**Background**
Garment factories that bond seamless underwear lay dots and lines of hot-melt glue by hand or on slow machines. Our dealers ask for a floor-standing three-axis glue dispensing gantry with a work table at desk height. One operator sits or stands at its open front and loads fabric on flat moulds. We build machines in a small sheet-metal and machining shop.

**Goals**
- Work area at least 1,000 mm wide and 500 mm deep, for moulds up to 50 mm high.
- 1,500 mm/s in both level directions and 250 mm/s vertically.
- 5 kg payload on the vertical axis, beyond the standard head.
- Dots that repeat within 0.3 mm.
- Glue from the trade's 310 ml cartridge (47 mm across, 215 mm long, spout M15 x 1.5), held at 140 °C and pushed by air at 5 bar. The operator swaps it at the machine without tools.
- Dealers replace belts and other wearing parts on site with ordinary hand tools.

**Constraints**
- 120 machines a year, at a middle price.
- Footprint within 2,000 x 1,400 mm, feet and controls included, hoses not.
- No more than 320 kg. Two people must be able to move it across a flat workshop floor.
- The table bears 500 N at any one place.
- Supply: 220 V single phase, at most 2,000 W, and compressed air at 6 bar.
- Electrical equipment and emergency stop to IEC 60204-1. A stop from full speed must not damage the machine.
- Indoor sewing halls with textile lint in the air, in use all shift.
- There is money for one modest shaping tool for the whole machine; beyond that, only drilling and assembly jigs. Two fitters assemble each machine and have no crane.

The designer's answer:

**What has to move, and how hard**

I start with mass, because 1.5 m/s makes every kilogram cost stopping distance. My budget is 18 kg for a bridge, 4 kg for its carriage with the vertical drive and 4 kg for the glue head. With the 5 kg payload the front-to-back axis (Y) moves 31 kg, the cross axis (X) 13 kg and the vertical axis (Z) 9 kg.

The first choice is what travels in Y. A moving table is simple, but at the brief's limits it carries 500 N of load plus about 20 kg of plate, some 71 kg. From 1.5 m/s with 700 N of braking it needs 71 x 1.5² / (2 x 700) = 0.11 m at each end, and it runs at the operator's chest. The 31 kg bridge needs 0.05 m, so the table stands still and the bridge travels.

Ball screws would be stiff, but a 20 mm screw over 1.3 m, fixed at one end and supported at the other, starts to whip below 2,000 rpm. With a 20 mm lead that is under 0.7 m/s. I use toothed belts, HTD 5M and 20 mm wide, on 30-tooth pulleys: 150 mm a turn, so 600 rpm at full speed.

**One profile for three long rails**

The brief pays for one tool. I spend it on an extrusion die for a 60 x 56 mm section in 6063-T6, about 395 m a year. It holds a 20 mm profile rail in a milled groove and has a tunnel for the returning belt. Two 920 mm lengths carry the bridge, and one of 1,450 mm, laid on its side, is the beam. Nearly all other made parts are sawn, laser-cut, bent, milled or turned, with drilling jigs.

The beam is the weak member. Under 13 kg at mid-span it sags 128 x 1,364³ / (48 x 69,000 x 5.5 x 10⁵) = 0.18 mm. Its slot makes it soft in twist: about 14 N m from the overhanging head turns it 1.8 mrad, another 0.24 mm at the nozzle. So the nozzle runs about 0.4 mm lower in the middle than at the ends. That repeats, and I accept it for a light bridge.

**Keeping the bridge square**

One 750 W servo (2.39 N m) drives both Y belts through a cross shaft. Directly coupled it gives 2.39 / 0.0239 = 100 N and three times that at peak, which stretches the stop to 116 mm. A 24:60 belt reduction raises this to 235 N rated and 700 N peak after losses, with the motor at 1,500 rpm.

With the drive at one end, half the peak torque, 8.4 N m, would twist some 1,370 mm of 15 mm shaft and skew the bridge by 0.7 mm. I put the drive between the two sides. The shafts are then 656.5 and 511.5 mm long, and their twist skews the bridge by 0.07 mm at peak with the carriage in the middle. With it at the left end, that side takes two thirds of the force and the skew grows to about 0.26 mm; the give of belts and couplings comes on top. The jaw couplings are rated 17 N m.

X has a 400 W servo on a 5:1 planetary gearbox: 250 N rated, 750 N peak, and 3,000 rpm at full speed. The gearbox sees 1.27 x 3 x 5 = 19 N m and is rated 25. The pulley runs in two bearings of its own, so the gearbox carries only torque. Ten belt teeth are clamped at each end, 75 N apiece.

Z is a 12 x 5 ball screw with a 100 W servo, 340 N rated against 88 N of weight. Its power-off brake holds 0.32 x 2π / 0.005 = 400 N. The motor hangs beside the screw on a 1:1 belt, which keeps its mass near the beam.

**A table that is flat on a frame that is not**

The body is welded from 50 x 50 x 2 mm S235 tube with 1.2 mm panels: two pedestals with a knee recess between them. Switchgear goes in the right one behind a screwed guard, the air set in the left. Welding pulls the frame out of true, so the table sits on fourteen lugs with peel shims.

A 15 mm steel table would weigh about 222 kg. In 6061 it is 76 kg, split into two plates of about 38 kg that two fitters can lift. If a 400 mm strip carries 500 N over the longest span between lugs, 710 mm, it bends 0.5 mm; 10 mm plate would bend 1.6 mm.

Each Y profile stands on three milled posts. Two of the left posts are pinned to the table. Under the right ones the table has 8 mm holes for M6 screws, so the bridge can draw them parallel before they are tightened.

**Glue at 140 °C beside precision parts**

A remote melter would need a heated hose through both cable chains, so the cartridge rides on the head. It stands in an aluminium sleeve with a 200 W heater mat, inside felt and a barrel of phenolic laminate. Air at 5 bar puts 830 N on the cap, about 1.7 MPa in shear on 7 mm of M60 thread if half of what its vent grooves leave carries. A 125 W heater warms the manifold, and a 4 mm laminate pad separates it from the head plate.

A spring shuts the needle valve and air lifts it 1.5 mm against a long stroke screw. With the cap off, the cartridge stands 24 mm out of the barrel. It pulls out with its nipple, which plugs into the manifold on an O-ring.

**Leads, assembly and service**

Cables and hoses for the bridge rise through the table and pass a Y chain on the right; those for the carriage go on through an X chain behind the beam. The fitters complete the welded body, then the switchgear, air set and table. The belt modules are built on the bench. The left one goes on first, then shaft line and drive, the right module, beam, carriage, head, chains and covers.

The long belts are open lengths with clamped ends, so they change without stripping the shafts. A key reaches the Y clamps through holes in the risers, on the right with the chain's arm taken off.

**Verdicts**

- Work area: met, 1,100 x 560 mm between limit sensors.
- Mould height: met; at its upper buffer the nozzle is 61 mm above the table.
- Speeds: met by motor speed, with X and Z at their 3,000 rpm rating.
- Payload: met on drive force and brake. Four M5 threads in the head plate, 20 x 28 mm apart and to the right of the valve, are set aside for it. The Z guide under peak acceleration is to be tested.
- Repeatability: to be tested.
- Cartridge: fits. The swap needs no tools at the machine, but it needs gloves and the air shut off first, and the nipple is screwed on with a spanner at the bench. Sealing by hand-tightening and holding 140 °C are to be tested. With the air left on, a cap with a plain thread could fly off, so four grooves, 12 mm wide and 2 mm deep, cross its thread. They leave 47 mm² free against 4.9 mm² in the flow control. By my estimate that keeps about 0.1 bar, or 30 N, under the cap by its last turn; to be tested.
- Service: met for belts, valve seals and nozzle; missed for the shaft bearings, which are pressed on and need a puller, and one in X is glued in as well. Dealers therefore get drive ends, idler pulleys and middle shaft as spares with their bearings fitted. The reduction belt is awkward, because the drive must come off the table to free its outer cheek.
- Footprint: met without the light curtain, 1,810 mm over the feet and 1,269 mm from stop button to rear feet. Whether the curtain's distance fits into the 131 mm left is to be checked.
- Mass: budget 260 kg; the pieces add up to nearer 285 kg. Under 320 either way, but higher walls, light curtain and shell must share the 35 kg left; to be weighed with them. Four castors of 120 kg carry it once the feet are screwed in; moving it with two people is to be tested.
- Table load: met, with about 0.5 mm of bending in the plate and up to 0.3 mm in the frame tube under it, where the stress is 500 x 870 / (4 x 5,900) = 18 MPa against a yield of 235. The front edge overhangs its lugs and comes to rest on the front tube.
- Power: met at rated force. The Y motor turns at only 1,500 rpm, so servos, 24 V supply and heaters draw (375 + 400 + 100 + 150) / 0.85 + 325 = 1,531 W, and 1,789 W even at 70 % efficiency. When X and Y accelerate together at peak force, the draw can pass 2,000 W for less than 0.1 s. The controller must therefore be set to accelerate at rated force; Y then needs 31 x 1.5² / (2 x 235) = 0.15 m.
- Air: met; even 5 bar lifts the needle with 0.5 x 147 = 74 N against 36 N of spring.
- Emergency stop: the drives brake at once and two contactors drop after 0.3 s; to be tested. The main switch is 660 mm above the floor, inside the standard's 600 to 1,900. The rest of IEC 60204-1 isn't shown: bonding and insulation must be measured, and the enclosure's dust protection settled.
- Stop from full speed: to be tested. With rotors and reaction time I estimate 27 mm in X, where 30 is free, and 61 mm in Y. A Y sensor flag of 170 mm, as in X, would free only 55 there and send the bridge into its buffers; at the rear the sensor trunking is then only 4.3 mm from the drive's guard, less the squeeze. So the Y flag is 210 mm long, which frees 75 mm and leaves 560 mm of work depth.
- Lint: partly missed. The rail blocks have wipers, but the slot is open 13.5 mm on each side of the belt, and in Y it faces up. Brushes along the lips would jam, as the saddle clears them by only 1 mm. The manual must therefore have the slots vacuumed after every shift; whether that is enough is to be tested, and if not, the slots need a cover that is still to be designed, as the saddles' screws leave hardly any width to cut away for brushes. The switchgear's fan draws through a filter; how soon it clogs is to be found out too.
- All-shift use: not shown; the life of rails, belts and seals has to be worked out, and the heat in the switchgear measured.
- Tooling and labour: tooling met, with one extrusion die; labour not fully shown. The heaviest lift onto the body is a table plate with its posts, 39 kg. The welded body itself is about 115 kg; how two fitters tip it for feet and castors is still to be planned.
- Price: not costed; parts and hours at 120 a year have to be priced before release.

Three weaknesses remain. The open front has no light curtain, so hands can reach a fast bridge; that needs solving before sale, by a curtain at a distance to be worked out from the stopping time, and by higher side and rear walls. Manifold, nozzle, valve body and barrel base are bare at about 140 °C; they need a laminate shell that leaves only the nozzle's tip free. The recess is 290 mm deep, where desk standards ask for about 450 at the knees, so sitting is missed: its back panel and cross tubes must move back. The table top is 800 mm up, a height still to be agreed with the buyer.

**A fast bridge and a hot head within reach**

Protection from both is missed. For the curtain and the walls, distance and heights have to be worked out. For the shell it is the fixing, a way out for the leads, room for a spanner at the nozzle, and how hot it gets outside. The model that follows has no curtain, no higher walls and no shell, and all three hold up its release.

design.py (build123d, millimetres) builds the pieces and their assembly, and ends with product, the parts list, where each made piece names the folder of its shop programs. Its other words: bodies: what moves as one, the first standing still; joins: how the copies of a body hold; joints: a tree, each at 0 in the pose drawn; stops: copies that meet at the end of a range; loops: pins that close a linkage; couples: gears, screws, belts and cables; springs: their two ends; cables: drawn only; order: each copy with the way it comes from, and how far; show: about six seconds of the product at work; slings: cloth or cord fast to two bodies; carries: the load of its use; yearly: how many are made in a year; spec: the ratings, loads, sizes and flows of such a product; drives: what moves each axis; tools: tool points with their payload; unit: two parts of one bought reducer or screw. Part 1 of 6:

FILE: design.py
"""Three-axis glue dispensing gantry on a desk with two pedestals."""
import math
from collections import defaultdict
from contextlib import contextmanager

from build123d import *


RIGHT, BACK, UP = Vector(1, 0, 0), Vector(0, 1, 0), Vector(0, 0, 1)
LEFT, FRONT, DOWN = -RIGHT, -BACK, -UP
BOTH = (-1, 1)
CUT = Mode.SUBTRACT

# ISO metric screws
PITCH = {3: 0.5, 4: 0.7, 5: 0.8, 6: 1, 8: 1.25, 16: 2}
CLEAR = {3: 3.4, 4: 4.5, 5: 5.5, 6: 6.6}
CAP_HEAD = {3: 5.5, 4: 7, 5: 8.5, 6: 10}
KEY_AF = {3: 2.5, 4: 3, 5: 4, 6: 5}
NUT = {3: (5.5, 2.4), 4: (7, 3.2), 6: (10, 5.2), 16: (24, 14.8)}  # across flats, height
RIVET_NUT = {3: 5, 4: 6, 5: 7, 6: 9}  # body and hole
RIVET_NUT_L = {3: (8.5, 4), 4: (10, 4.5), 5: (12, 5.5), 6: (14, 6.5)}  # body, and the thread at its far end
FINE = 1  # pitch of the valve's M8, M10 and M16 threads
LEAD_IN = 0.5
WASHER = (6.4, 12, 1.6)  # ISO 7089 M6
PIN_D, PIN_L, PIN_IN, PIN_TIGHT, PIN_EASY = 5, 12, 7, 4.97, 5.05  # ISO 2338 locating pin: its pressed length, and the two reamed holes

# Welded body
WIDTH, DEPTH = 1750, 1200
FRAME_BOTTOM, FRAME_TOP = 85, 785
TUBE, TUBE_WALL, TUBE_R = 50, 2, 2.5
PEDESTAL, KNEE_DEPTH = 440, 290
HALF = WIDTH / 2
KNEE_HALF = HALF - PEDESTAL
PEDESTAL_X = HALF - PEDESTAL / 2
OUTER_X, INNER_X = HALF - TUBE / 2, KNEE_HALF + TUBE / 2
BAY_W, BAY_H, BAY_D = PEDESTAL - 2 * TUBE, FRAME_TOP - FRAME_BOTTOM - 2 * TUBE, DEPTH - 2 * TUBE
BAY_Z = (FRAME_TOP + FRAME_BOTTOM) / 2
CROSS_RAIL_Y = 775
SKIN, STOUT, BRACKET_T, ARM_T = 1.2, 2, 3, 4  # sheet for panels, trays, brackets, and arms and ties
LUG, LUG_T = 30, 8
TABLE_SHIM = 2  # under each table screw, peeled until the plates lie flat and level
PANEL_GAP, PANEL_LUG_Z = 2, 250
VENT_L, VENT_W, VENT_PITCH, VENT_ROWS = 90, 5, 14, 8
BOSS_D, BOSS_H = 36, 22
FOOT_D, FOOT_TOP = 110, FRAME_BOTTOM - 8  # screwed right in, the feet leave the machine on its castors
SOLE, SOLE_OUT = [(102, 0), (102, 6), (52, 11), (34, 20)], 1.5  # rubber that fills the bell of the foot
CASTOR_Y, CASTOR_PAD_W = 95, 90
FLOOR_Z = FRAME_BOTTOM + LUG_T
FAN_Y, FAN_Z, FILTER, FILTER_T = 160, 272, 125, 10
INLET_X, INLET_Z = 410, 210
PLUG_AT = (352, 1100, 18.5)  # on the floor
AIR_INLET = (-110, -200)  # in the left service panel
SWITCH_Y, SWITCH_Z, SWITCH_HOLES = 130, 660, 36  # main switch in the right side, IEC 60204-1: 600 to 1900 above the floor
SHIELD_T, SHIELD_Y = 3, TUBE - TUBE_R - LUG_T  # screwed guard behind the right door

# Doors
DOOR_GAP = 3
DOOR_W, DOOR_H, DOOR_T = BAY_W - 4, BAY_H - 2 * DOOR_GAP, 20
WINDOW_W, WINDOW_H, WINDOW_R = 222, 472, 16
TONGUE_L, TONGUE_H = 53, 82
HANDLE_X, HANDLE_W, HANDLE_H, HANDLE_RIM = 141, 40, 106, 4
PIVOT_X, PIVOT_Y, PIVOT_L = 152, 8, 10  # the door stands on its lower washer and is free on the upper pivot, so the opening may be 2.5 off
DOOR_SWING = 120  # the check strap is taut 16 degrees before the door would meet the upright
STRAP_W, STRAP_T, STRAP_Y, STRAP_STUD, STRAP_DROP = 15, 1, 29, 22, 141  # its screw behind the front; its stud and its slack loop below the top tube
PANE_T, PANE_LAP, TAPE_T = 3, 8, 1
CATCH_HOLES, CATCH_ROW, CATCH_EAR, CATCH_Y, STRIKE = 35, 7.4, 3, DOOR_T + STOUT, (40, 12)
EARTH_AT, FRAME_STUDS, CONSOLE_EARTH = (-140, 0), [(-1, 500), (1, 500), (1, 300)], (785, 852)  # earth studs

# Table
TABLE_T, TABLE_HALF, TABLE_DEPTH, TABLE_SEAM, TABLE_NOTCH = 15, 828, 1152, 3, 45
TABLE_Z = FRAME_TOP + TABLE_T
TABLE_SCREWS = [(30, TUBE + LUG / 2), (30, CROSS_RAIL_Y - (TUBE + LUG) / 2), (30, DEPTH - TUBE - LUG / 2),
                *[(PEDESTAL_X + s * (BAY_W - LUG) / 2, y) for s in BOTH for y in (290, 1000)]]
GROMMETS, GROMMET_HOLE, TABLE_EARTH = [(790, 85), (790, 760)], 44, (812, 805)
CLIP_D, CLIP_W, CLIP_T, CLIP_SCREW = 12, 10, 1.2, 14  # P-clips for the Y motor's two cables
CLIP_ROW, CLIP_XS, SHAFT_CLIP = 1143.5, [720, 480, 260], (-95, 1077)  # along the back, and under the line shaft

# Walls, console and rear flap
HOOD_TOP, HOOD_KNEE, HOOD_SLOPE, HOOD_CAP = 1075, 872, 24, 120
HOOD_LIP, HOOD_FOOT, HOOD_RETURN = 32, 43, 75
COVER_W, CONSOLE_W, CHEEK_W = 105, 257, 22
HOOD_SCREW_IN = 34
WALL_SCREWS = [-510, -170, 170, 510]
COVER_SCREWS, CONSOLE_SCREWS = [-815, -785], [705, 785]
SIDE_WINDOW = (200, 1085, 860, 1002)  # front, back, bottom, top
BUTTON_XS, STOP_X, BUTTON_Z = [666, 745], 824, 824
SCREEN_CLAMPS = 130
SCREEN_X, SCREEN_UP, SCREEN_W, SCREEN_H, SCREEN_CUT = 745, 111, 216, 157, (192, 138)  # cut-out of a 7 inch panel
FLAP_HALF, FLAP_BOTTOM = HALF - HOOD_RETURN - 2, FRAME_TOP + 9
HINGE_XS, HINGE_L, HINGE_HOLES, HINGE_REACH = [-678, 533], 50, 30, 22
TIE_Z, TIE_HOLES = 1040, 22

# Belt module, the same for X and Y: x along it, y along the pulley axes, z toward the saddle
PROFILE_W, PROFILE_BOTTOM, PROFILE_TOP, PROFILE_WALL = 60, -30, 26, 3
RAIL_SEAT, LIP_IN, LIP_UNDER = -13, 23.5, 12
RAIL_GROOVE, RAIL_SHOULDER = 20.05, 2  # milled seat that holds a rail straight
LOW_ROW, HIGH_ROW = -22, 17  # rows of tapped holes in the sides
END_SCREW, END_DOWEL, DOWEL_HOLE = (22.5, -18), (26.75, 17), 2.97
TUNNEL = [(-15, -26.5), (15, -26.5), (15, -20), (-15, -20)]  # for the returning belt
STRIP_W, STRIP_T = 4, 1
SIDE_GROOVES, GROOVE_W, GROOVE_DEEP = (-18, 20.2), 3.6, 2
AXIS_IN, HOUSING_L, HOUSING_BOTTOM, HOUSING_TOP = 32.5, 70, -32, 34
POCKET_W, POCKET_H, POCKET_DEEP, POCKET_R = 35, 56, 62, 8.5
TENSION_Y, TENSION_WAY = 23.5, 3
SADDLE_L, SADDLE_W, SADDLE_TOP, BLOCK_AT = {"X": 230, "Y": 190}, 45, 34, 40
SADDLE_TAPS = [(a * 48, b * 16.5) for a in BOTH for b in BOTH]
SADDLE_PINS = [(a * 36, 16.5) for a in BOTH]
CLAMP_L, CLAMP_T, CLAMP_HOLES, BELT_SQUEEZE = 24, 5, 33, 0.2  # one clamp for each end of a belt
CLAMP_TEETH, BELT_END = {"X": 10, "Y": 6}, 62.5
BELT_PITCH, GAP_W, GAP_DEEP, LAND_END = 5, 3.2, 2.3, 0.6  # HTD 5M
SHAFT_D, BEARING_D, BEARING_W = 15, 28, 7  # bearing 6902
JOURNAL = SHAFT_D + 0.01  # m5
CHEEK_T, CAP_D, CAP_T, CAP_CIRCLE = 13, 50, 4, 39
END_FLOAT = 0.8  # of a shaft with its bearings between the two caps, so that no stack of tolerances pinches the balls
CAP_SPIGOT = CHEEK_T - BEARING_W - END_FLOAT / 2
BUFFER_D, BUFFER_H, BUFFER_STUD, END_BUFFER = 10, 10, 8, (17.5, 29)
RAIL_PITCH = 60
# Profile rails: width, height, waist, screw, counterbore and its depth; then the block: height, gap, width, length, steel length, holes along and across, thread depth
RAILS = {20: (20, 17.5, 14.6, 5, 9.5, 8.5), 15: (15, 15, 11, 4, 7.5, 5.3)}
BLOCKS = {20: (30, 4.6, 44, 77.5, 50.5, 36, 32, 6), 15: (28, 4.3, 34, 61.4, 39.4, 26, 26, 5)}
BLOCK_TOP = RAIL_SEAT + BLOCKS[20][0]
# HTD belts by pitch: land inside the pitch line, back outside it, tooth depth, half its root, half its tip
HTD = {5: (0.57, 1.13, 2, 1.5, 0.9), 3: (0.38, 0.82, 1.15, 0.9, 0.5)}
BELT_W, TEETH = 20, 30
PULLEY_R = TEETH * BELT_PITCH / math.tau
BELT_LAND, BELT_BACK = round(PULLEY_R - HTD[5][0], 1), round(PULLEY_R + HTD[5][1], 1)

# Y axis
GANTRY_X, Y_SPAN, Y_MID, Y_AXIS_Z = -35, 1520, 585, 866
Y_PROFILE_L, Y_RAIL_L = 920, 878
Y_TRAVEL = Y_PROFILE_L - SADDLE_L["Y"] - 2 * BUFFER_H  # from buffer to buffer
Y_XS = {s: GANTRY_X + s * Y_SPAN / 2 for s in BOTH}
POST_PITCH, POST_W, POST_T, POST_H, POST_HOLES, POST_FEET = 344, 60, 12, 90, 28, 44
LEDGE_W, LEDGE_H = 6, Y_AXIS_Z + PROFILE_BOTTOM - TABLE_Z  # the module rests on it
POST_FLOAT = 8  # holes under the right posts, which are tightened once the bridge has drawn them parallel to the pinned left ones
SENSOR_HOLES, SENSOR_T = 11, 16
FLAG_L, FLAG_YS, FLAG_SCREWS = {"X": 170, "Y": 210}, (-7, 21), [(-45, 15), (45, 15)]  # steel target, 1.8 from the sensors, which look at y = 0
X_OVERRUN, Y_OVERRUN = 30, 75  # from a limit to its buffer; loaded and at full speed, both stop short of it
Y_LIMIT = (Y_TRAVEL + FLAG_L["Y"]) / 2 - Y_OVERRUN
Y_SENSORS = [-Y_LIMIT, -290, Y_LIMIT]  # limit, home, limit
FLAG_OFF = (PROFILE_W + SENSOR_T) / 2
SHAFT_Y = Y_MID + Y_PROFILE_L / 2 + AXIS_IN
COUPLING_D, COUPLING_L, COUPLING_GAP, COUPLING_OUT, MIDDLE_OUT = 40, 46, 12, 76, 88
COUPLING_SCREW = (6, 12.5, 14)
DRIVE_X, DRIVE_W = 37.5, 91
BASE_XS, BASE_YS, BASE_T = (-78, 142), (927, 1135), 12
BASE_SCREWS = [(x, y) for x in (-60, 124) for y in (1030, 1121)]
CHEEK_FRONT, CHEEK_BACK, CHEEK_UP, CHEEK_FEET = -149, 54, 50.5, [-135, -50, 35]
CHEEK_DOWN = TABLE_Z + BASE_T - Y_AXIS_Z
GUARD_SCREWS = [-22, 22]
Y_TEETH, Y_BELT_TEETH, Y_CENTRES, Y_BELT_OFF = (60, 24), 85, 103.51, -11
SLOT_WAY = 2
MIDDLE_D = 19
# Servo motors by watts: flange, pilot, bolt circle, bolt, shaft, shaft length, case length
SERVOS = {750: (80, 70, 90, 6, 19, 40, 112), 400: (60, 50, 70, 5, 14, 30, 105), 100: (40, 30, 46, 4, 8, 25, 105)}
KEYS = {14: (5, 3), 15: (5, 3), 19: (6, 3.5)}  # DIN 6885 by shaft: width, depth in the shaft
KEY_L = 20

# X axis
BEAM_Y, RISER_L, RISER_T, RISER_OUT, RISER_IN = 590, 180, 20, 30, 90
RISER_EARTH = (0, 48)
RISER_FRONT_SCREWS = [(35 + 9 * k, -RISER_L / 2, 6) for k in (-1, 0, 1)]  # left riser
RISER_Z = Y_AXIS_Z + SADDLE_TOP
BEAM_Z = RISER_Z + RISER_T + PROFILE_W / 2
BEAM_L, X_RAIL_L = 1450, 1328
BEAM_SCREWS = [57, 78]  # inward from a Y module's middle
BEAM_PINS = [(sum(BEAM_SCREWS) / 2, row) for row in (LOW_ROW, HIGH_ROW)]
HEAD_X = -45
GEARBOX = (17, 47, 68)  # heights of the output flange, the ring and the motor face
GEARBOX_SEAT = SERVOS[400][1] + 0.05
GEARBOX_BORE, GEARBOX_KEY, GEARBOX_REACH = 14, 9, 22  # hollow output; its key and the shaft's end above the flange
TRAY_L, TRAY_W, TRAY_LIP, TRAY_SCREWS, TRAY_ROW = 1440, 68, 20, [-630, -330, 30, 330, 630], 22
TRUNKING_XS, TRUNKING_W, TRUNKING_H = (-565, 570), 7, 12  # under the beam, for the sensor leads
TRUNKING_OUT = 3  # ahead of the beam's face, so that it clears the belt guard with the rear buffers squeezed
TRUNKING_AT = BEAM_Y - PROFILE_TOP - TRUNKING_OUT + TRUNKING_W / 2, BEAM_Z - (PROFILE_W + TRUNKING_H) / 2

# Cable chains
LINK_P, LINK_H, LINK_W, LINK_BEND, CHAIN_END, CHAIN_HOLES = 40, 30, 50, 30, 34, 22
CHAIN_R = LINK_P / 2 / math.sin(math.radians(LINK_BEND / 2))
X_LINKS, X_CHAIN_Y, X_FIXED, X_MOVING = 23, 655, -56, -70
Y_LINKS, Y_CHAIN_X, Y_FIXED = 17, 790, 622
X_CHAIN_Z = BEAM_Z - PROFILE_W / 2 + STOUT + LINK_H / 2
Y_CHAIN_Z = TABLE_Z + STOUT + LINK_H / 2
Y_TRAY, Y_TRAY_W, Y_TRAY_SCREW = (120, 690), 62, 134
TOW_W, TOW_SCREWS = 34, [-7, 7]
X_TOW_Z = 1015

# Z axis; x counts from the middle of the head
PLATE_W, PLATE_TOP = 160, 1090
X_TRAVEL = Y_SPAN - 2 * (RISER_IN + BUFFER_H) - PLATE_W  # from buffer to buffer
X_LIMIT = (X_TRAVEL + FLAG_L["X"]) / 2 - X_OVERRUN
X_SENSORS = [-X_LIMIT, -560, X_LIMIT]  # limit, home, limit
CARRIAGE_T, CARRIAGE_BOTTOM = 10, 868
CARRIAGE_Y = BEAM_Y - SADDLE_TOP - CARRIAGE_T
Z_GAP, PLATE_T, PLATE_BOTTOM, PLATE_CORNER = 46, 8, 838, 30
PLATE_BACK = CARRIAGE_Y - Z_GAP
PLATE_FRONT = PLATE_BACK - PLATE_T
Z_RANGE = (-27, 33)
Z_RAIL_X, Z_RAIL_Z, Z_RAIL_L, Z_BLOCK_PITCH = -55, 980, 190, 64
Z_SLIDE = Z_RAIL_Z - sum(Z_RANGE) / 2
Z_STOP_AT, Z_STOP_W, Z_STOP_T, Z_STOP_H, Z_STOP_HOLES, Z_BUFFER_OUT = 97, 36, 13, 40, 22, 34
Z_SPACER_L = 2 * (Z_STOP_AT - BUFFER_H) + Z_RANGE[0] - Z_RANGE[1]
Z_AXIS_Y, Z_SCREW_X, Z_CENTRES, Z_TEETH, Z_LEAD = CARRIAGE_Y - 22, -10, 51, 24, 5
Z_SEAT, Z_MOTOR_FACE, Z_BELT_Z, Z_THREAD_L = 1040, 1054, 1074, 140
Z_SEAT_XS, Z_SEAT_T, Z_SHELF_XS, Z_SHELF_T = (-23, 28), 4, (20, Z_CENTRES + 25), 6
Z_BEARING = (10, 22, 6)  # angular contact 7900
Z_SEAT_DEEP = 2 * Z_BEARING[2] - 0.2  # the retainer bears on the outer rings
Z_COVER_XS, Z_COVER_H, Z_COVER_SCREWS = (Z_SCREW_X - 21, Z_SCREW_X + Z_CENTRES + 21), 24, [Z_SCREW_X, Z_SCREW_X + Z_CENTRES]
Z_BRACKET_SCREWS = [(-26, Z_SEAT + 2), (12, Z_SEAT + 2)]
RETAINER_SCREWS = [(a * 10.5, b * 13) for a in BOTH for b in BOTH]
NUT_Z, NUT_BLOCK_W, NUT_BLOCK_H, NUT_CIRCLE = 945, 40, 24, 32
Z_SENSOR, Z_HOME, Z_FLAG_SCREWS = (27, 932), 20, [6, 18]  # the flag's edge passes the sensor's axis at home, and has left its face before the buffer
NUT_BLOCK_SCREWS = [(Z_SCREW_X + s * 14, NUT_Z + 18) for s in BOTH]

# Dispensing head
HEAD_Y, BARREL_X, VALVE_X = 452, -42, 14
BARREL_D, BARREL_THREAD, BARREL_PITCH, BARREL_L, BASE_H, BASE_FLOOR = 64, 60, 1.5, 182, 9, 6
BARREL_CORE, BARREL_RELIEF = BARREL_THREAD - BARREL_PITCH, BARREL_THREAD - 2.5
SEAL_T, STUD_L = 0.8, 10  # a sealing ring of 1 as it is squeezed, and the M8 studs that draw it tight
LID_GAP = 1  # the cap bears on its gasket, never on the barrel
LID_VENTS, LID_VENT_W, LID_VENT_DEEP = 4, 12, 2  # grooves across the cap's thread, which let the air out before the thread lets go
LID_H, LID_BOSS, STEM_L, STEM_STUD = 30, 43, 66, 12
SMALL_FLATS, LARGE_FLATS, NIPPLE_FLATS, BODY_FLATS, COLLAR_T = 12, 17, 6, (2.5, 14.5), 4  # spanner sizes, and the heights of the flats
CARTRIDGE_D, CARTRIDGE_L, SPOUT_D, SPOUT_PITCH, SPOUT_L, SPOUT_THREAD = 47, 215, 15, 1.5, 13, 9  # 310 ml Euro cartridge; it stands 24 out of the barrel
GASKET_T, GASKET_SQUEEZE = 2, 0.4
CARTRIDGE_RIM = CARTRIDGE_L - BASE_H - BARREL_L - LID_GAP  # in the cap
LID_CEILING = CARTRIDGE_RIM + GASKET_T - GASKET_SQUEEZE
NIPPLE_D, NIPPLE_L, NIPPLE_GAP = 19, 16.2, 1
SPIGOT_BORE, SPIGOT_L, SPIGOT_SEAL = 9, 10, -6  # the nipple pushes into the manifold on an O-ring, and the cartridge floats 0.5 in its sleeve
SLEEVE_D, SLEEVE_BORE, SLEEVE_L, SLEEVE_SEAT = 51, 48, 179, 50.5
MAT_D, MAT_ZS, JACKET_D, JACKET_ZS, PATCH_W, PATCH_H = 54, (14, 164), 58, (11, 170), 16, 30  # the mat's fuse and thermocouple lie in its patch
TAIL_W, TAIL_T, NOTCH_W, NOTCH_R = 10, 2.4, 14, 26.2  # its leads leave in a tail, through a notch under the base's thread
COLLAR_Z, COLLAR_H, COLLAR_D, COLLAR_BORE, COLLAR_SLIT, COLLAR_EAR, COLLAR_SCREWS = 977, 16, 74, BARREL_D + 0.05, 4.2, 44.5, 30
MANIFOLD_XS, MANIFOLD_FRONT, MANIFOLD_Z, MANIFOLD_H, PAD_T = (-54, 32), 438, 836, 23, 4
CHANNEL_Z, CHANNEL_D, CHANNEL_TAP, HEATER_Y, HEATER_BORE = MANIFOLD_Z + MANIFOLD_H / 2, 5, 11, 466, 6.55
MANIFOLD_TOP = MANIFOLD_Z + MANIFOLD_H
BARREL_Z = MANIFOLD_TOP + NIPPLE_GAP + NIPPLE_L + SEAL_T + BASE_H
BEAD_Z = COLLAR_Z + COLLAR_H / 2 - BARREL_Z  # the barrel rests on its collar by a bead
MANIFOLD_SCREWS = [(x, MANIFOLD_Z + 11) for x in (-30, 10)]
NEEDLE_LIFT, NOZZLE_L, SEAT_DOWN = 1.5, 7, 3.9  # the mast is the stroke screw: a turn takes 1 off the lift
VALVE_D, VALVE_H, BONNET_D, BONNET_H = 20, 44, 12, 42
PACKING_D, NEEDLE_SEALS, WEEP_Z, GLAND_ZS, PISTON_TOP = 5.5, (2, 9), 5.5, (10, 18), 34  # glue seal, drained lantern, air seal and screwed gland
AIR_WAY, AIR_WAY_R, AIR_TAP = 2, 7, 5.5  # air rises into the body from a ring gap between two seals, wherever its thread stops
VALVE_RECESS, VENT_D, VENT_Z = VALVE_D + 0.2, 1.5, 8
NOZZLE_Z = MANIFOLD_Z - SEAL_T
NEEDLE_TIP = -MANIFOLD_H - SEAL_T - SEAT_DOWN
HEATER_SCREW_X, MANIFOLD_EARTH, BASE_EARTH = -14, (-5, 480), (-8, 17)
MAST_Z, MAST_X, MAST_L, MAST_SCREWS = 1040, VALVE_X, 350, [(14, 1060), (34, 1060)]
FEED_X, FEED_TOP = 41, 1138  # the pipe that feeds the valve with air; its length keeps hose and solenoid cool
SOLENOID_SCREWS = [(66, 1037 + 21 * k) for k in range(3)]
SOLENOID_X, SOLENOID_Z, SOLENOID_HOLES = 102, 1005, 48
SOCKET_X, SOCKET_Z, SOCKET_SCREWS = -81, 901, [(-74, 890), (-74, 912)]
SOCKET_ENTRIES = {"heaters": 22, "signals": 8}  # one behind the other

# Turned pieces as (diameter, height) from the bottom up: the outside, then the bore
FOOT_BOSS = [(BOSS_D - 4, 0), (BOSS_D, 2), (BOSS_D, BOSS_H)], [(16, 0), (16, BOSS_H)]
BEARING_CAP = [(27.15, -CAP_SPIGOT), (27.95, 0.4 - CAP_SPIGOT), (27.95, 0), (CAP_D, 0), (CAP_D, CAP_T - 1), (CAP_D - 2, CAP_T)], [(22, -CAP_SPIGOT), (22, CAP_T)]
BARREL = ([(BARREL_D - 1, 0), (BARREL_D, 0.5), (BARREL_D, BEAD_Z), (BARREL_D + 2, BEAD_Z), (BARREL_D + 2, BEAD_Z + 3), (BARREL_D, BEAD_Z + 4), (BARREL_D, BARREL_L - 0.5), (BARREL_D - 1, BARREL_L)],
          [(BARREL_THREAD, 0), (BARREL_THREAD, 13), (BARREL_CORE, 13), (BARREL_CORE, BARREL_L - 13), (BARREL_THREAD, BARREL_L - 13), (BARREL_THREAD, BARREL_L)])
BARREL_BASE = ([(50, -BASE_H - BASE_FLOOR), (62, 2 - BASE_H), (62, 0), (BARREL_RELIEF, 0), (BARREL_RELIEF, 3), (BARREL_THREAD, 3), (BARREL_THREAD, 9), (BARREL_THREAD - 2, 10)],
               [(NIPPLE_D + 2, -BASE_H - BASE_FLOOR), (NIPPLE_D + 2, -BASE_H), (SLEEVE_SEAT, -BASE_H), (SLEEVE_SEAT, 9.5), (SLEEVE_SEAT + 1, 10)])
BARREL_CAP = ([(BARREL_THREAD - 2, -10.6), (BARREL_THREAD, -9.6), (BARREL_THREAD, -3), (BARREL_RELIEF, -3), (BARREL_RELIEF, 0), (BARREL_D, 0), (BARREL_D, LID_H - 3), (BARREL_D - 6, LID_H),
               (22, LID_H), (22, LID_BOSS - 1), (20, LID_BOSS)],
              [(52, -10.6), (52, CARTRIDGE_RIM - 7), (47.7, CARTRIDGE_RIM - 3), (47.7, LID_CEILING), (5, LID_CEILING), (5, LID_H), (6, LID_H), (6, LID_BOSS)])
HEAT_SLEEVE = ([(SLEEVE_SEAT - 0.5, 0), (SLEEVE_SEAT + 0.08, 1), (SLEEVE_SEAT + 0.08, 20), (SLEEVE_D, 20), (SLEEVE_D, SLEEVE_L)], [(SLEEVE_BORE, 0), (SLEEVE_BORE, SLEEVE_L)])
STUD = [(7, -STUD_L), (8, 0.5 - STUD_L), (8, -2), (6.5, -2), (6.5, 0)]  # M8 x 1 with its relief
NIPPLE = ([(7.5, -SPIGOT_L), (8.9, 1.5 - SPIGOT_L), (8.9, SPIGOT_SEAL - 1), (6.6, SPIGOT_SEAL - 1), (6.6, SPIGOT_SEAL + 1), (8.9, SPIGOT_SEAL + 1), (8.9, 0),
           (NIPPLE_D - 2, 0), (NIPPLE_D, 1), (NIPPLE_D, NIPPLE_L)],
          [(4, -SPIGOT_L), (4, 3), (SPOUT_D - SPOUT_PITCH, 3), (SPOUT_D - SPOUT_PITCH, 5.5), (SPOUT_D, 5.5), (SPOUT_D, NIPPLE_L)])
VALVE_BODY = ([*STUD, (VALVE_D, 0), (VALVE_D, VALVE_H - 0.5), (VALVE_D - 1, VALVE_H)],
              [(3.3, -STUD_L), (3.3, 1), (PACKING_D, 1), (PACKING_D, GLAND_ZS[0]), (9, GLAND_ZS[0]), (9, 11.6), (10, 11.6), (10, GLAND_ZS[1]),
               (14, GLAND_ZS[1]), (14, 31), (15, 33), (15, 35.5), (16, 35.5), (16, VALVE_H)])
VALVE_CAP = ([(15, -7), (16, -6.5), (16, -2), (14.5, -2), (14.5, 0), (VALVE_D, 0), (VALVE_D, COLLAR_T - 1), (VALVE_D - 2, COLLAR_T), (BONNET_D, COLLAR_T), (BONNET_D, BONNET_H - 1), (BONNET_D - 2, BONNET_H)],
             [(CLEAR[6], -7), (CLEAR[6], BONNET_H - 14), (6, BONNET_H - 14), (6, BONNET_H)])
SEAL_BUSH = [(5.45, -2.5), (5.45, -1), (4.8, -1), (4.8, 1), (5.45, 1), (5.45, 2.5)], [(3.05, -2.5), (3.05, 2.5)]  # lantern between the seals; guides the needle
GLAND_KEY, GLAND_SOCKET = 5, 3.5
PACKING_GLAND = [(8.4, GLAND_ZS[0]), (8.4, 13.2), (10, 14), (10, GLAND_ZS[1])], [(3.3, GLAND_ZS[0]), (3.3, 14), (GLAND_KEY, 14), (GLAND_KEY, GLAND_ZS[1])]
NOZZLE = ([(2, -NOZZLE_L), (6, -COLLAR_T), (14, -COLLAR_T), (14, 0), *[(d, -z) for d, z in reversed(STUD)]],
          [(1, -NOZZLE_L), (1, -SEAT_DOWN), (4, -3), (4, STUD_L)])
NEEDLE = [(1, NEEDLE_TIP), (3, NEEDLE_TIP + 0.6), (3, 27.7), (2.4, 28)], []  # its knurled end bottoms in the piston
PISTON_SEAL, PISTON_CROWN = 22, 25
PISTON = ([(13.3, 19), (13.9, 19.3), (13.9, PISTON_SEAL - 1), (11.4, PISTON_SEAL - 1), (11.4, PISTON_SEAL + 1), (13.9, PISTON_SEAL + 1), (13.9, PISTON_CROWN), (7, PISTON_CROWN), (7, PISTON_TOP)],
          [(3.6, 19), (2.95, 19.3), (2.95, 28), (0, 28), (0, PISTON_TOP)])
SPRING_D, SPRING_WIRE, SPRING_L, SPRING_FREE = 11, 1.2, 12, 18  # 29 N shut and 36 N open

# Switchgear plate and air plate: x from the pedestal's middle, y above the floor
GEAR_Y, GEAR_W, GEAR_T, GEAR_TOP, GEAR_BOTTOM, AIR_BOTTOM = 420, 334, 6, 775, 100, 500
GEAR_LUGS = (115, 760)
DRIVE_ROW, DRIVE_XS, SUPPLY_X, DRIVE_HOLES = 655, [-115, -50, 15], 100, 170
CONTROL_ROW, CONTROLLER_X, CONTROLLER_HOLES = 470, -75, (150, 70)
BOARD_X, BOARD_W, BOARD_H, BOARD_T, BOARD_HOLES, STANDOFF = 88, 120, 80, 1.6, (110, 70), 8
DUCT_ROWS, DIN_ROWS, DIN_L, DIN_HOLES = [545, 395, 258], [326, 190], 300, 280
BOARD_PLUGS = {"supply": (-40, -29), "valve": (-18, -29), "brake": (0, -29), "fan": (18, -29), "safe": (36, -29), "controller": (-52, 0), "sensors": (0, 32)}
SENSORS, SENSOR_PITCH = ["X-", "X0", "X+", "Y-", "Y0", "Y+", "Z0"], 13  # the board's row of sensor plugs
# Both terminal blocks have two decks: a pole takes line and neutral, plus and minus, or a thermocouple's pair
MAINS_POLES = ["inlet", "mat", "manifold", "fuse 1", "fuse 2", "fuse 3"]  # the last three are bridged
LOW_POLES = ["supply", "board", "controller", "relay", "mat control", "manifold control", "mat sensor", "manifold sensor", "valve"]  # the first six are bridged
EARTH_WAYS = ["filter", "supply", "drive 1", "drive 2", "drive 3", "cord", "frame", "console", "table", "bridge", "head"]
EARTH_ROW, EARTH_PITCH, EARTH_HOLES, EARTH_T, DIN_GAP = 122, 10, 130, 8, 6
AIR_ROW, AIR_XS, AIR_HOLES = 660, [-124, -62, 0, 62, 124], 36

# Castor
CASTOR_D = 62  # wheel diameter
CASTOR_W = 25  # tread width
CASTOR_H = 84  # total height, floor to plate top
CASTOR_PL = 77  # plate length
CASTOR_PW = 67  # plate width
CASTOR_PT = 2.5  # plate thickness
CASTOR_HX = 61.5  # bolt holes apart, along the plate's length
CASTOR_HY = 51.5  # bolt holes apart, along its width
CASTOR_HOLE = 7  # bolt hole
CASTOR_OFF = 27  # axle behind the swivel axis
CASTOR_HUB = 32  # hub length, between the fork's legs
CASTOR_AXLE = 8  # axle bolt
CASTOR_T = 2.5  # fork sheet thickness
CASTOR_RACE = 50  # diameter of the swivel bearing
CASTOR_RH = 7.5  # height of the swivel bearing
CASTOR_RIVET = (-39.5, -16.5)  # pivot of the brake pedal

# Fan
FAN_S = 120  # side of the square frame
FAN_T = 25  # depth of the frame
FAN_P = 105  # pitch of the four screw holes
FAN_HOLE = 4.3  # screw hole
FAN_FL = 4  # thickness of each of the two flanges
FAN_BORE = 115.6  # air duct's inner diameter
FAN_HUB = 42  # rotor hub's diameter
FAN_BLADES = 7  # blades
FAN_ARMS = 4  # struts that hold the motor
FAN_ARM = 3.4  # depth of the struts
FAN_WIRE = 1.5  # lead's outer diameter

# Stop button
STOP_D = 22  # threaded body in the hole
STOP_COLLAR = 29.5  # collar diameter
STOP_COLLAR_H = 11  # collar height
STOP_HEAD = 40  # mushroom head diameter
STOP_HEAD_H = 19  # head height
STOP_RISE = 39  # head's top above the panel, without a key
STOP_TRAVEL = 5  # travel to the latch
STOP_KEY_D = 0  # lock barrel in the head, 0 for twist release
STOP_PANEL = SKIN  # panel thickness that it is drawn for
STOP_MAX_PANEL = 5  # thickest panel
STOP_NUT = 29  # fixing ring diameter
STOP_NUT_H = 6  # fixing ring height
STOP_DEEP = 47  # depth behind the panel's front, without solder tabs
STOP_BLOCK_W = 10  # width of one contact block
STOP_BLOCK_L = 38  # length of the contact blocks
STOP_BLOCKS = 2  # contact blocks side by side
STOP_SCREW = 5.5  # head of a terminal screw, turned from behind (0: solder tabs)
STOP_TERM_W = 0  # solder tab's width (0: screw terminals)
STOP_TERM_T = 0  # solder tab's thickness
STOP_TERM_L = 0  # solder tab's length

# Push button
BUTTON_BARREL = 19  # barrel thread, major diameter
BUTTON_HEAD = 22  # head diameter
BUTTON_HEAD_H = 2  # head height
BUTTON_BUTTON = 14.5  # button diameter
BUTTON_RAISE = 0.3  # how far the button stands above the head
BUTTON_TRAVEL = 2.5  # button travel
BUTTON_THREAD_L = 16  # threaded length behind the panel's front
BUTTON_DEPTH = 30  # depth behind the panel's front, without the tabs
BUTTON_TABS = [[-4.75, 0], [0, 0], [4.75, 0]]  # tabs' places, x and y
BUTTON_TAB_L = 7  # tab length
BUTTON_NUT = 22  # nut across flats
BUTTON_PANEL = SKIN  # panel thickness for which the nut is drawn


# ---------------------------------------------------------------- features, used inside BuildPart

def span(size, middle=0):
    return middle - size / 2, middle + size / 2


def corners(dx, dy, x=0, y=0):
    return [(x + a * dx / 2, y + b * dy / 2) for a in BOTH for b in BOTH]


def bolt_circle(d, count=4, first=45):
    return [(d / 2 * math.cos(a), d / 2 * math.sin(a)) for a in (math.radians(first + 360 * k / count) for k in range(count))]


def level(points, z):
    return [(x, y, z) for x, y in points]


def upright(points, y):
    return [(x, y, z) for x, z in points]


def block(xs, ys, zs, mode=Mode.ADD):
    with Locations((min(xs), min(ys), min(zs))):
        Box(abs(xs[1] - xs[0]), abs(ys[1] - ys[0]), abs(zs[1] - zs[0]), align=Align.MIN, mode=mode)


def rods(points, way, d, length, mode=Mode.ADD):
    with Locations(*[Plane(p, z_dir=way) for p in points]):
        Cylinder(d / 2, length, align=(Align.CENTER, Align.CENTER, Align.MIN), mode=mode)


def holes(points, way, d, depth):
    rods(points, way, d, depth, CUT)


def taps(points, way, m, depth, pitch=None):
    """Blind threads, drilled three pitches deeper."""
    pitch = pitch or PITCH[m]
    holes(points, way, m, depth)
    holes(points, way, m - pitch, depth + 3 * pitch)


def counterbores(points, way, m, sink, depth):
    holes(points, way, CLEAR[m], depth)
    holes(points, way, CAP_HEAD[m] + 0.5, sink)


def countersinks(points, way, d, top):
    with Locations(*[Plane(p, z_dir=way) for p in points]):
        Cone(top / 2, d / 2, (top - d) / 2, align=(Align.CENTER, Align.CENTER, Align.MIN), mode=CUT)


def outline(points, radius=0):
    with BuildSketch() as sketch:
        Polygon(*points, align=None)
        if radius:
            fillet(sketch.vertices(), radius)
    return sketch.sketch


def rounded(w, h, radius, at=((0, 0),)):
    with BuildSketch() as sketch:
        with Locations(*at):
            RectangleRounded(w, h, radius)
    return sketch.sketch


def slots(length, width, at=((0, 0),), turn=0):
    with BuildSketch() as sketch:
        with Locations(*at):
            SlotOverall(length, width, rotation=turn)
    return sketch.sketch


def hexagon(across):
    with BuildSketch() as sketch:
        RegularPolygon(across / 2, 6, major_radius=False)
    return sketch.sketch


def prism(sketch, ends, plane=Plane.XY, mode=Mode.ADD):
    extrude(plane.offset(min(ends)) * sketch, amount=abs(ends[1] - ends[0]), dir=plane.z_dir, mode=mode)


def slab(sketch, ys, mode=Mode.ADD):
    """A sketch in x and z, between two values of y."""
    prism(sketch, (-ys[0], -ys[1]), Plane.XZ, mode)


def turned(outside, bore=()):
    bore = bore or [(0, outside[0][1]), (0, outside[-1][1])]
    revolve(Plane.XZ * outline([(d / 2, z) for d, z in [*outside, *reversed(bore)]]), Axis.Z)


def folded(points, t):
    """Section of bent sheet. The points run along one face, the metal lies to their left, the inside radius is t."""
    points = [Vector(*p) for p in points]
    ways = [(b - a).normalized() for a, b in zip(points, points[1:])]
    lefts = [UP.cross(w) for w in ways]
    other = [p + (a + b) * (t / (1 + a.dot(b))) for p, a, b in zip(points, [lefts[0], *lefts], [*lefts, lefts[-1]])]
    with BuildSketch() as sketch:
        Polygon(*points, *reversed(other), align=None)
        for k in range(1, len(points) - 1):
            inner, outer = (other[k], points[k]) if ways[k - 1].cross(ways[k]).Z > 0 else (points[k], other[k])
            fillet(sketch.vertices().sort_by_distance(inner)[0], t)
            fillet(sketch.vertices().sort_by_distance(outer)[0], 2 * t)
    return sketch.sketch


def flange(start, end, outward, up, height, t):
    """A square bend and its leg, along the outer corner from start to end; the flat stops 2 t short of that corner."""
    plane = Plane(start, x_dir=outward, z_dir=outward.cross(up))
    prism(folded([(-3 * t, 0), (0, 0), (0, height)], t), (0, (Vector(end) - Vector(start)).dot(plane.z_dir)), plane)


def tube(length, mitres=(0, 0)):
    """Frame tube along x; a mitre shortens its +y side."""
    prism(rounded(TUBE, TUBE, TUBE_R), span(length), Plane.YZ)
    prism(rounded(TUBE - 2 * TUBE_WALL, TUBE - 2 * TUBE_WALL, TUBE_R - TUBE_WALL), span(length), Plane.YZ, CUT)
    for s, mitre in zip(BOTH, mitres):
        if mitre:
            x, y = length / 2 + 1, TUBE / 2 + 1
            prism(outline([(s * x, -y), (s * x, y), (s * (x - 2 * y), y)]), span(2 * y), mode=CUT)


def rivet_holes(points, side, m):
    """In the upper or lower wall of a frame tube, countersunk for a rivet nut's reduced head."""
    holes(level(points, side * TUBE / 2), DOWN * side, RIVET_NUT[m], TUBE_WALL)
    countersinks(level(points, side * TUBE / 2), DOWN * side, RIVET_NUT[m], RIVET_NUT[m] + 2 * LEAD_IN)


def spanner_flats(across, zs):
    for s in BOTH:
        block(span(across), (s * across / 2, s * across), zs, CUT)


def keyway(d, z=0):
    """DIN 6885 seat on the +y side of a shaft along z."""
    width, deep = KEYS[d]
    slab(slots(KEY_L, width, [(0, z)], 90), (d / 2 - deep, d), CUT)


def key(d, z=0):
    width, deep = KEYS[d]
    slab(slots(KEY_L, width, [(0, z)], 90), (d / 2 - deep, d / 2 - deep + width))


def shaft_outline(d, start, end):
    return [(d - 2 * LEAD_IN, start), (d, start + LEAD_IN), (d, end - LEAD_IN), (d - 2 * LEAD_IN, end)]


def rail_holes(length):
    count = int((length - 14) // RAIL_PITCH) + 1
    return [((k - (count - 1) / 2) * RAIL_PITCH, 0) for k in range(count)]


def clamp_places(axis):
    return span(2 * BELT_END + CLAMP_TEETH[axis] * BELT_PITCH)


def tooth_gaps(axis):
    return [(s * (BELT_END + (k + 0.5) * BELT_PITCH), 0) for s in BOTH for k in range(CLAMP_TEETH[axis])]


def clamp_screws(axis):
    return [(x, y) for x in clamp_places(axis) for y in span(CLAMP_HOLES)]


def sensor_holes(places):
    return [x + s * SENSOR_HOLES / 2 for x in places for s in BOTH]


def hood_y(z, inside=0):
    """Depth of the sloping front at height z, or of a line that lies so far inside it."""
    slope = math.radians(HOOD_SLOPE)
    return (z - HOOD_KNEE) * math.tan(slope) + inside / math.cos(slope)


def hood_edge(inside):
    knee = HOOD_KNEE - inside * math.tan(math.radians(HOOD_SLOPE / 2))
    top = HOOD_TOP - 2 * SKIN
    return [(inside, FRAME_TOP + 2 * SKIN), (inside, knee), (hood_y(top, inside), top)]


CASTOR_X = PEDESTAL_X - CASTOR_HX / 2
IDLER_AXLE = shaft_outline(SHAFT_D - 0.02, *span(PROFILE_W - 2))
PULLEY_SHAFT = shaft_outline(JOURNAL, -PROFILE_W / 2, COUPLING_OUT - COUPLING_GAP / 2)
X_PULLEY_SHAFT = [*shaft_outline(JOURNAL, *span(PROFILE_W - 10))[:3], (GEARBOX_BORE, PROFILE_W / 2 - 5), *shaft_outline(GEARBOX_BORE, 0, PROFILE_W / 2 + GEARBOX_REACH)[2:]]
SCREEN_PLANE = Plane(Pos(SCREEN_X, 0, HOOD_KNEE) * Rot(90 - HOOD_SLOPE, 0, 0) * Pos(0, SCREEN_UP))
Z_BLOCK_SCREWS = [p for s in BOTH for p in corners(*BLOCKS[15][5:7], Z_RAIL_X, Z_SLIDE + s * Z_BLOCK_PITCH / 2)]
Z_STOP_SCREWS = corners(Z_STOP_HOLES, 2 * Z_STOP_AT + Z_STOP_T, Z_RAIL_X, Z_RAIL_Z)
PAYLOAD_SCREWS = corners(20, 28, 62, 888)  # M5, free for the payload
Z_RAIL_PINS = [(Z_RAIL_X - (RAILS[15][0] + 3) / 2, z) for z in span(2 * RAIL_PITCH, Z_RAIL_Z)]  # the rail is pushed against these dowels
SADDLE_SCREWS = [p for s in BOTH for p in corners(*BLOCKS[20][5:7], s * BLOCK_AT)]
CAP_SCREWS = bolt_circle(CAP_CIRCLE, 3, 90)
HINGE_SCREWS = [x + s * HINGE_HOLES / 2 for x in HINGE_XS for s in BOTH]
X_TOW_SCREWS = [(X_MOVING + CHAIN_END + 5 - HEAD_X + s * 10, X_TOW_Z) for s in BOTH]
Y_TRAY_SCREWS = [(Y_CHAIN_X + s * CHAIN_HOLES / 2, y) for y in (Y_TRAY_SCREW, Y_FIXED + CHAIN_END) for s in BOTH]
CLIPS = [*(Pos(x, CLIP_ROW) * Rot(0, 0, -90) for x in CLIP_XS), Pos(*SHAFT_CLIP) * Rot(0, 0, 180)]
CLIP_SCREWS = [tuple((clip * Pos(CLIP_SCREW, 0)).position)[:2] for clip in CLIPS]


# ---------------------------------------------------------------- welded body

def make_top_front_tube():
    with BuildPart() as part:
        tube(WIDTH, (1, 1))
        rivet_holes([(x, HOOD_SCREW_IN - TUBE / 2) for x in COVER_SCREWS + CONSOLE_SCREWS], 1, 4)
        rivet_holes([(s * (PEDESTAL_X + PIVOT_X), PIVOT_Y - TUBE / 2) for s in BOTH], -1, 5)
        rivet_holes([(s * PEDESTAL_X, STRAP_Y - TUBE / 2) for s in BOTH], -1, 4)
    return part.part


def make_top_rear_tube():
    with BuildPart() as part:
        tube(WIDTH, (1, 1))
        rivet_holes([(-x, HINGE_REACH - TUBE / 2) for x in HINGE_SCREWS], 1, 4)
    return part.part


def make_top_side_tube():
    with BuildPart() as part:
        tube(DEPTH, (1, 1))
        rivet_holes([(x, HOOD_SCREW_IN - TUBE / 2) for x in WALL_SCREWS], 1, 4)
    return part.part


def make_top_inner_tube():
    with BuildPart() as part:
        tube(BAY_D)
    return part.part


def make_bottom_rear_tube():
    with BuildPart() as part:
        tube(WIDTH, (1, 1))
    return part.part


def make_bottom_side_tube():
    with BuildPart() as part:
        tube(DEPTH, (1, 1))
    return part.part


def make_bottom_inner_tube():
    with BuildPart() as part:
        tube(DEPTH - TUBE, (1, 0))
    return part.part


def make_sill_tube():
    """Pivot and castor holes toward each end, so that one sill serves both pedestals."""
    with BuildPart() as part:
        tube(PEDESTAL, (1, 1))
        rivet_holes([(s * PIVOT_X, PIVOT_Y - TUBE / 2) for s in BOTH], 1, 5)
        rivet_holes([(s * CATCH_HOLES / 2, CATCH_Y + CATCH_ROW - TUBE / 2) for s in BOTH], 1, 3)
        rivet_holes([(k * CASTOR_HX, CASTOR_Y - 1.5 * CASTOR_HY - TUBE / 2) for k in (-1, 0, 1)], -1, 6)
    return part.part


def make_cross_tube():
    with BuildPart() as part:
        tube(2 * KNEE_HALF)
    return part.part


def make_upright_tube():
    with BuildPart() as part:
        tube(BAY_H)
    return part.part


def make_lug():
    with BuildPart() as part:
        block(span(LUG), span(LUG), (-LUG_T, 0))
        holes([(0, 0, 0)], DOWN, 6, LUG_T)
    return part.part


def make_table_lug():
    """Welded in blank; all fourteen are then drilled and tapped through one jig."""
    return make_lug()


def make_foot_boss():
    with BuildPart() as part:
        turned(*FOOT_BOSS)
    return part.part


def make_castor_pad():
    with BuildPart() as part:
        block(span(BAY_W), span(CASTOR_PAD_W), (0, LUG_T))
        holes(level(corners(CASTOR_HX, CASTOR_HY, CASTOR_X - PEDESTAL_X), 0), UP, 6, LUG_T)
    return part.part


def make_pedestal_floor():
    with BuildPart() as part:
        block(span(BAY_W), span(BAY_D), (0, SKIN))
    return part.part


def make_middle_floor():
    with BuildPart() as part:
        block(span(2 * KNEE_HALF), span(BAY_D - KNEE_DEPTH), (0, SKIN))
    return part.part


def make_side_panel():
    with BuildPart() as part:
        block(span(BAY_D), span(BAY_H), (0, SKIN))
    return part.part


def make_switch_panel():
    x, y = SWITCH_Y - DEPTH / 2, BAY_Z - SWITCH_Z
    with BuildPart() as part:
        add(make_side_panel())
        holes([(x, y, 0)], UP, 10, SKIN)
        holes(level(corners(SWITCH_HOLES, SWITCH_HOLES, x, y), 0), UP, CLEAR[4], SKIN)  # 48 mm cam switch
    return part.part


def make_recess_side_panel():
    with BuildPart() as part:
        block(span(KNEE_DEPTH - TUBE), span(BAY_H), (0, SKIN))
    return part.part


def make_fan_panel():
    x, y = FAN_Y - (KNEE_DEPTH + TUBE) / 2, FAN_Z - BAY_Z
    with BuildPart() as part:
        block(span(KNEE_DEPTH - TUBE), span(BAY_H), (0, SKIN))
        holes([(x, y, 0)], UP, 114, SKIN)
        holes(level(corners(FAN_P, FAN_P, x, y), 0), UP, CLEAR[4], SKIN)  # 120 mm fan
    return part.part


def make_recess_back_panel():
    with BuildPart() as part:
        block(span(2 * KNEE_HALF), span(BAY_H), (-SKIN, 0))
        holes([(INLET_X, INLET_Z - BAY_Z, 0)], DOWN, 16.5, SKIN)  # M16 gland
    return part.part


def service_screws(bay):
    return corners(bay - LUG, 2 * PANEL_LUG_Z)


def service_panel(bay, columns):
    prism(rounded(bay - 2 * PANEL_GAP, BAY_H - 2 * PANEL_GAP, 3), (0, SKIN))
    vents = [((c - (columns - 1) / 2) * (VENT_L + 20), 110 + r * VENT_PITCH) for c in range(columns) for r in range(VENT_ROWS)]
    prism(slots(VENT_L, VENT_W, vents), (0, SKIN), mode=CUT)
    holes(level(service_screws(bay), 0), UP, 8, SKIN)


def make_narrow_service_panel():
    with BuildPart() as part:
        service_panel(BAY_W, 2)
        holes([(*AIR_INLET, 0)], UP, 16.5, SKIN)  # M16 gland for the air on the left, plugged on the right
    return part.part


def make_wide_service_panel():
    with BuildPart() as part:
        service_panel(2 * KNEE_HALF, 4)
    return part.part


def make_switchgear_guard():
    """Comes off only with a key; the slot passes the door's earth lead"""
    with BuildPart() as part:
        prism(rounded(BAY_W - 2 * PANEL_GAP, BAY_H - 2 * PANEL_GAP, 3), (0, SHIELD_T))
        prism(slots(BAY_W + 2 * EARTH_AT[0] + 8, 8, [(BAY_W / 2, 0)]), (0, SHIELD_T), mode=CUT)
        holes(level(service_screws(BAY_W), 0), UP, 8, SHIELD_T)
    return part.part


def window_outline(grow):
    x, z, tip, neck = WINDOW_W / 2 + grow, WINDOW_H / 2 + grow, WINDOW_W / 2 - TONGUE_L + grow, TONGUE_H / 2 - grow
    return outline([(-x, -z), (x, -z), (x, -neck), (tip, -neck), (tip, neck), (x, neck), (x, z), (-x, z)], WINDOW_R)


def make_door():
    """Alike above and below, so that it hangs on either side."""
    x, z = DOOR_W / 2, DOOR_H / 2
    flat_x, flat_z = x - 2 * SKIN, z - 2 * SKIN
    with BuildPart() as part:
        block((-flat_x, flat_x), (0, SKIN), (-flat_z, flat_z))
        for s in BOTH:
            flange((s * x, 0, SKIN - flat_z), (s * x, 0, flat_z - SKIN), RIGHT * s, BACK, DOOR_T, SKIN)
            flange((SKIN - flat_x, 0, s * z), (flat_x - SKIN, 0, s * z), UP * s, BACK, DOOR_T, SKIN)
        slab(window_outline(0), (0, SKIN), CUT)
        slab(rounded(HANDLE_W - 2 * HANDLE_RIM, HANDLE_H - 2 * HANDLE_RIM, 1, [(HANDLE_X, 0)]), (0, SKIN), CUT)
        holes([(-PIVOT_X, PIVOT_Y, -z)], UP, 6.3, DOOR_H)
    return part.part


def make_door_strike():
    with BuildPart() as part:
        prism(rounded(*STRIKE, 2), (0, STOUT))
    return part.part


def make_door_window():
    with BuildPart() as part:
        slab(window_outline(PANE_LAP), (SKIN + TAPE_T, SKIN + TAPE_T + PANE_T))
    return part.part

# ---------------------------------------------------------------- table, walls and console

def post_x(side):
    return Y_XS[side] - side * (PROFILE_W + POST_T) / 2


def post_screws(side):
    return [(post_x(side), Y_MID + k * POST_PITCH + s * POST_FEET / 2) for k in (-1, 0, 1) for s in BOTH]


def post_pins():
    return [(post_x(-1), y) for y in span(2 * POST_PITCH, Y_MID)]


def table_plate(side, cover):
    seam, front = TABLE_SEAM / 2, HALF - cover - 3
    edge = [(seam, 0), (front, 0), (front, TABLE_NOTCH + 7), (TABLE_HALF, TABLE_NOTCH + 7), (TABLE_HALF, TABLE_DEPTH), (seam, TABLE_DEPTH)]
    with BuildSketch() as plan:
        Polygon(*[(side * x, y) for x, y in edge], align=None)
        fillet(plan.vertices().sort_by_distance((side * front, TABLE_NOTCH + 7))[0], 7)
    prism(plan.sketch, (-TABLE_T, 0))
    fixings = [(side * x, y, 0) for x, y in TABLE_SCREWS]
    holes(fixings, DOWN, CLEAR[6], TABLE_T)
    holes(level(post_screws(side), 0), DOWN, POST_FLOAT if side > 0 else CLEAR[6], TABLE_T)
    countersinks(fixings, DOWN, CLEAR[6], 13.44)  # ISO 10642 M6
    taps([(x, y, 0) for x, y in BASE_SCREWS if x * side > 0], DOWN, 6, 9.5)
    taps([(x, y, 0) for x, y in CLIP_SCREWS if x * side > 0], DOWN, 4, 9)


def make_left_table_plate():
    with BuildPart() as part:
        table_plate(-1, COVER_W)
        holes(level(post_pins(), 0), DOWN, PIN_TIGHT, TABLE_T)
    return part.part


def make_right_table_plate():
    with BuildPart() as part:
        table_plate(1, CONSOLE_W)
        holes(level(GROMMETS, 0), DOWN, GROMMET_HOLE, TABLE_T)
        taps(level([*Y_TRAY_SCREWS, TABLE_EARTH], 0), DOWN, 4, 9)
    return part.part


def side_window(grow, radius):
    y0, y1, z0, z1 = SIDE_WINDOW
    return rounded(y1 - y0 + 2 * grow, z1 - z0 + 2 * grow, radius, [((y0 + y1) / 2, (z0 + z1) / 2)])


def side_wall(side):
    x, inward, back = side * HALF, LEFT * side, DEPTH - 2 * SKIN
    low, high = FRAME_TOP + 2 * SKIN, HOOD_TOP - 2 * SKIN
    prism(outline([*hood_edge(SKIN), (back, high), (back, low)]), (x, x - side * SKIN), Plane.YZ)
    flange((x, TUBE, FRAME_TOP), (x, back - SKIN, FRAME_TOP), DOWN, inward, HOOD_FOOT, SKIN)
    flange((x, HOOD_CAP + 1, HOOD_TOP), (x, back - SKIN, HOOD_TOP), UP, inward, HOOD_LIP, SKIN)
    flange((x, DEPTH, low + SKIN), (x, DEPTH, high - SKIN), BACK, inward, HOOD_RETURN, SKIN)
    prism(side_window(0, WINDOW_R), (x, x - side * SKIN), Plane.YZ, CUT)
    holes([(x - side * HOOD_SCREW_IN, DEPTH / 2 + y, FRAME_TOP) for y in WALL_SCREWS], UP, 5.5, SKIN)
    holes([(side * (FLAP_HALF + 1 + TIE_HOLES / 2), DEPTH, TIE_Z)], FRONT, 5.5, SKIN)


def make_left_wall():
    with BuildPart() as part:
        side_wall(-1)
    return part.part


def make_right_wall():
    with BuildPart() as part:
        side_wall(1)
    return part.part


def make_wall_window():
    with BuildPart() as part:
        prism(side_window(PANE_LAP, 4), span(PANE_T), Plane.YZ)
    return part.part


def sloping_front(xs, screws):
    section = [(HOOD_CAP, HOOD_TOP), (hood_y(HOOD_TOP), HOOD_TOP), (0, HOOD_KNEE), (0, FRAME_TOP), (HOOD_FOOT, FRAME_TOP)]
    prism(folded(section, SKIN), xs, Plane.YZ)
    holes([(x, HOOD_SCREW_IN, FRAME_TOP) for x in screws], UP, 5.5, SKIN)


def make_front_cover():
    with BuildPart() as part:
        sloping_front((-HALF, COVER_W - HALF), COVER_SCREWS)
    return part.part


def make_console():
    with BuildPart() as part:
        sloping_front((HALF - CONSOLE_W, HALF), CONSOLE_SCREWS)
        holes([(x, 0, BUTTON_Z) for x in BUTTON_XS], BACK, BUTTON_BARREL + 0.3, SKIN)  # 19 mm buttons
        holes([(STOP_X, 0, BUTTON_Z)], BACK, STOP_D + 0.3, SKIN)  # IEC 60947 22 mm
        prism(rounded(*SCREEN_CUT, 1), (-SKIN, 0), SCREEN_PLANE, CUT)
    return part.part


def make_hood_rib():
    with BuildPart() as part:
        prism(outline([*hood_edge(SKIN), *reversed(hood_edge(CHEEK_W))]), span(SKIN), Plane.YZ)
    return part.part


def make_rear_flap():
    with BuildPart() as part:
        prism(folded([(DEPTH, FLAP_BOTTOM), (DEPTH, HOOD_TOP), (DEPTH - HOOD_LIP, HOOD_TOP)], SKIN), span(2 * FLAP_HALF), Plane.YZ)
        holes([(x, DEPTH, FRAME_TOP + HINGE_REACH) for x in HINGE_SCREWS], FRONT, 5.5, SKIN)
        holes([(s * (FLAP_HALF + 1 - TIE_HOLES / 2), DEPTH, TIE_Z) for s in BOTH], FRONT, 5.5, SKIN)
    return part.part


def make_tie_plate():
    with BuildPart() as part:
        prism(rounded(TIE_HOLES + 18, 20, 3), (0, ARM_T))
        holes([(s * TIE_HOLES / 2, 0, 0) for s in BOTH], UP, 4, ARM_T)
    return part.part


# ---------------------------------------------------------------- belt modules

def module_section():
    """Extrusion with two grooves in each side."""
    out, wall = PROFILE_W / 2, PROFILE_W / 2 - PROFILE_WALL
    grooves = [p for z in SIDE_GROOVES for p in [(out, z), (out - GROOVE_DEEP, z + 0.5), (out - GROOVE_DEEP, z + GROOVE_W - 0.5), (out, z + GROOVE_W)]]
    half = [(out, PROFILE_BOTTOM), *grooves, (out, PROFILE_TOP), (LIP_IN + STRIP_W, PROFILE_TOP), (LIP_IN + STRIP_W, PROFILE_TOP - STRIP_T),
            (LIP_IN, PROFILE_TOP - STRIP_T), (LIP_IN, LIP_UNDER), (wall, LIP_UNDER - 3), (wall, RAIL_SEAT + RAIL_SHOULDER)]
    return half + [(-y, z) for y, z in reversed(half)]


def module_profile(length, rail_length):
    prism(outline(module_section()), span(length), Plane.YZ)
    prism(outline(TUNNEL), span(length), Plane.YZ, CUT)
    block(span(length), span(RAIL_GROOVE), (RAIL_SEAT, RAIL_SEAT + RAIL_SHOULDER), CUT)
    holes(level(rail_holes(rail_length), RAIL_SEAT), DOWN, 5, 8)
    for end in BOTH:
        taps([(end * length / 2, s * END_SCREW[0], END_SCREW[1]) for s in BOTH], LEFT * end, 5, 12)
        holes([(end * length / 2, s * END_DOWEL[0], END_DOWEL[1]) for s in BOTH], LEFT * end, DOWEL_HOLE, 8)


def make_y_profile():
    """Tapped alike on both sides, so that it serves left and right."""
    with BuildPart() as part:
        module_profile(Y_PROFILE_L, Y_RAIL_L)
        xs = [k * POST_PITCH + s * POST_HOLES / 2 for k in (-1, 0, 1) for s in BOTH]
        for side in BOTH:
            y = side * PROFILE_W / 2
            taps([(x, y, LOW_ROW) for x in xs], FRONT * side, 5, 10)
            holes([(x, y, HIGH_ROW) for x in xs], FRONT * side, 5, 8)
            holes([(x, y, HIGH_ROW) for x in sensor_holes(Y_SENSORS)], FRONT * side, 3, 8)
    return part.part
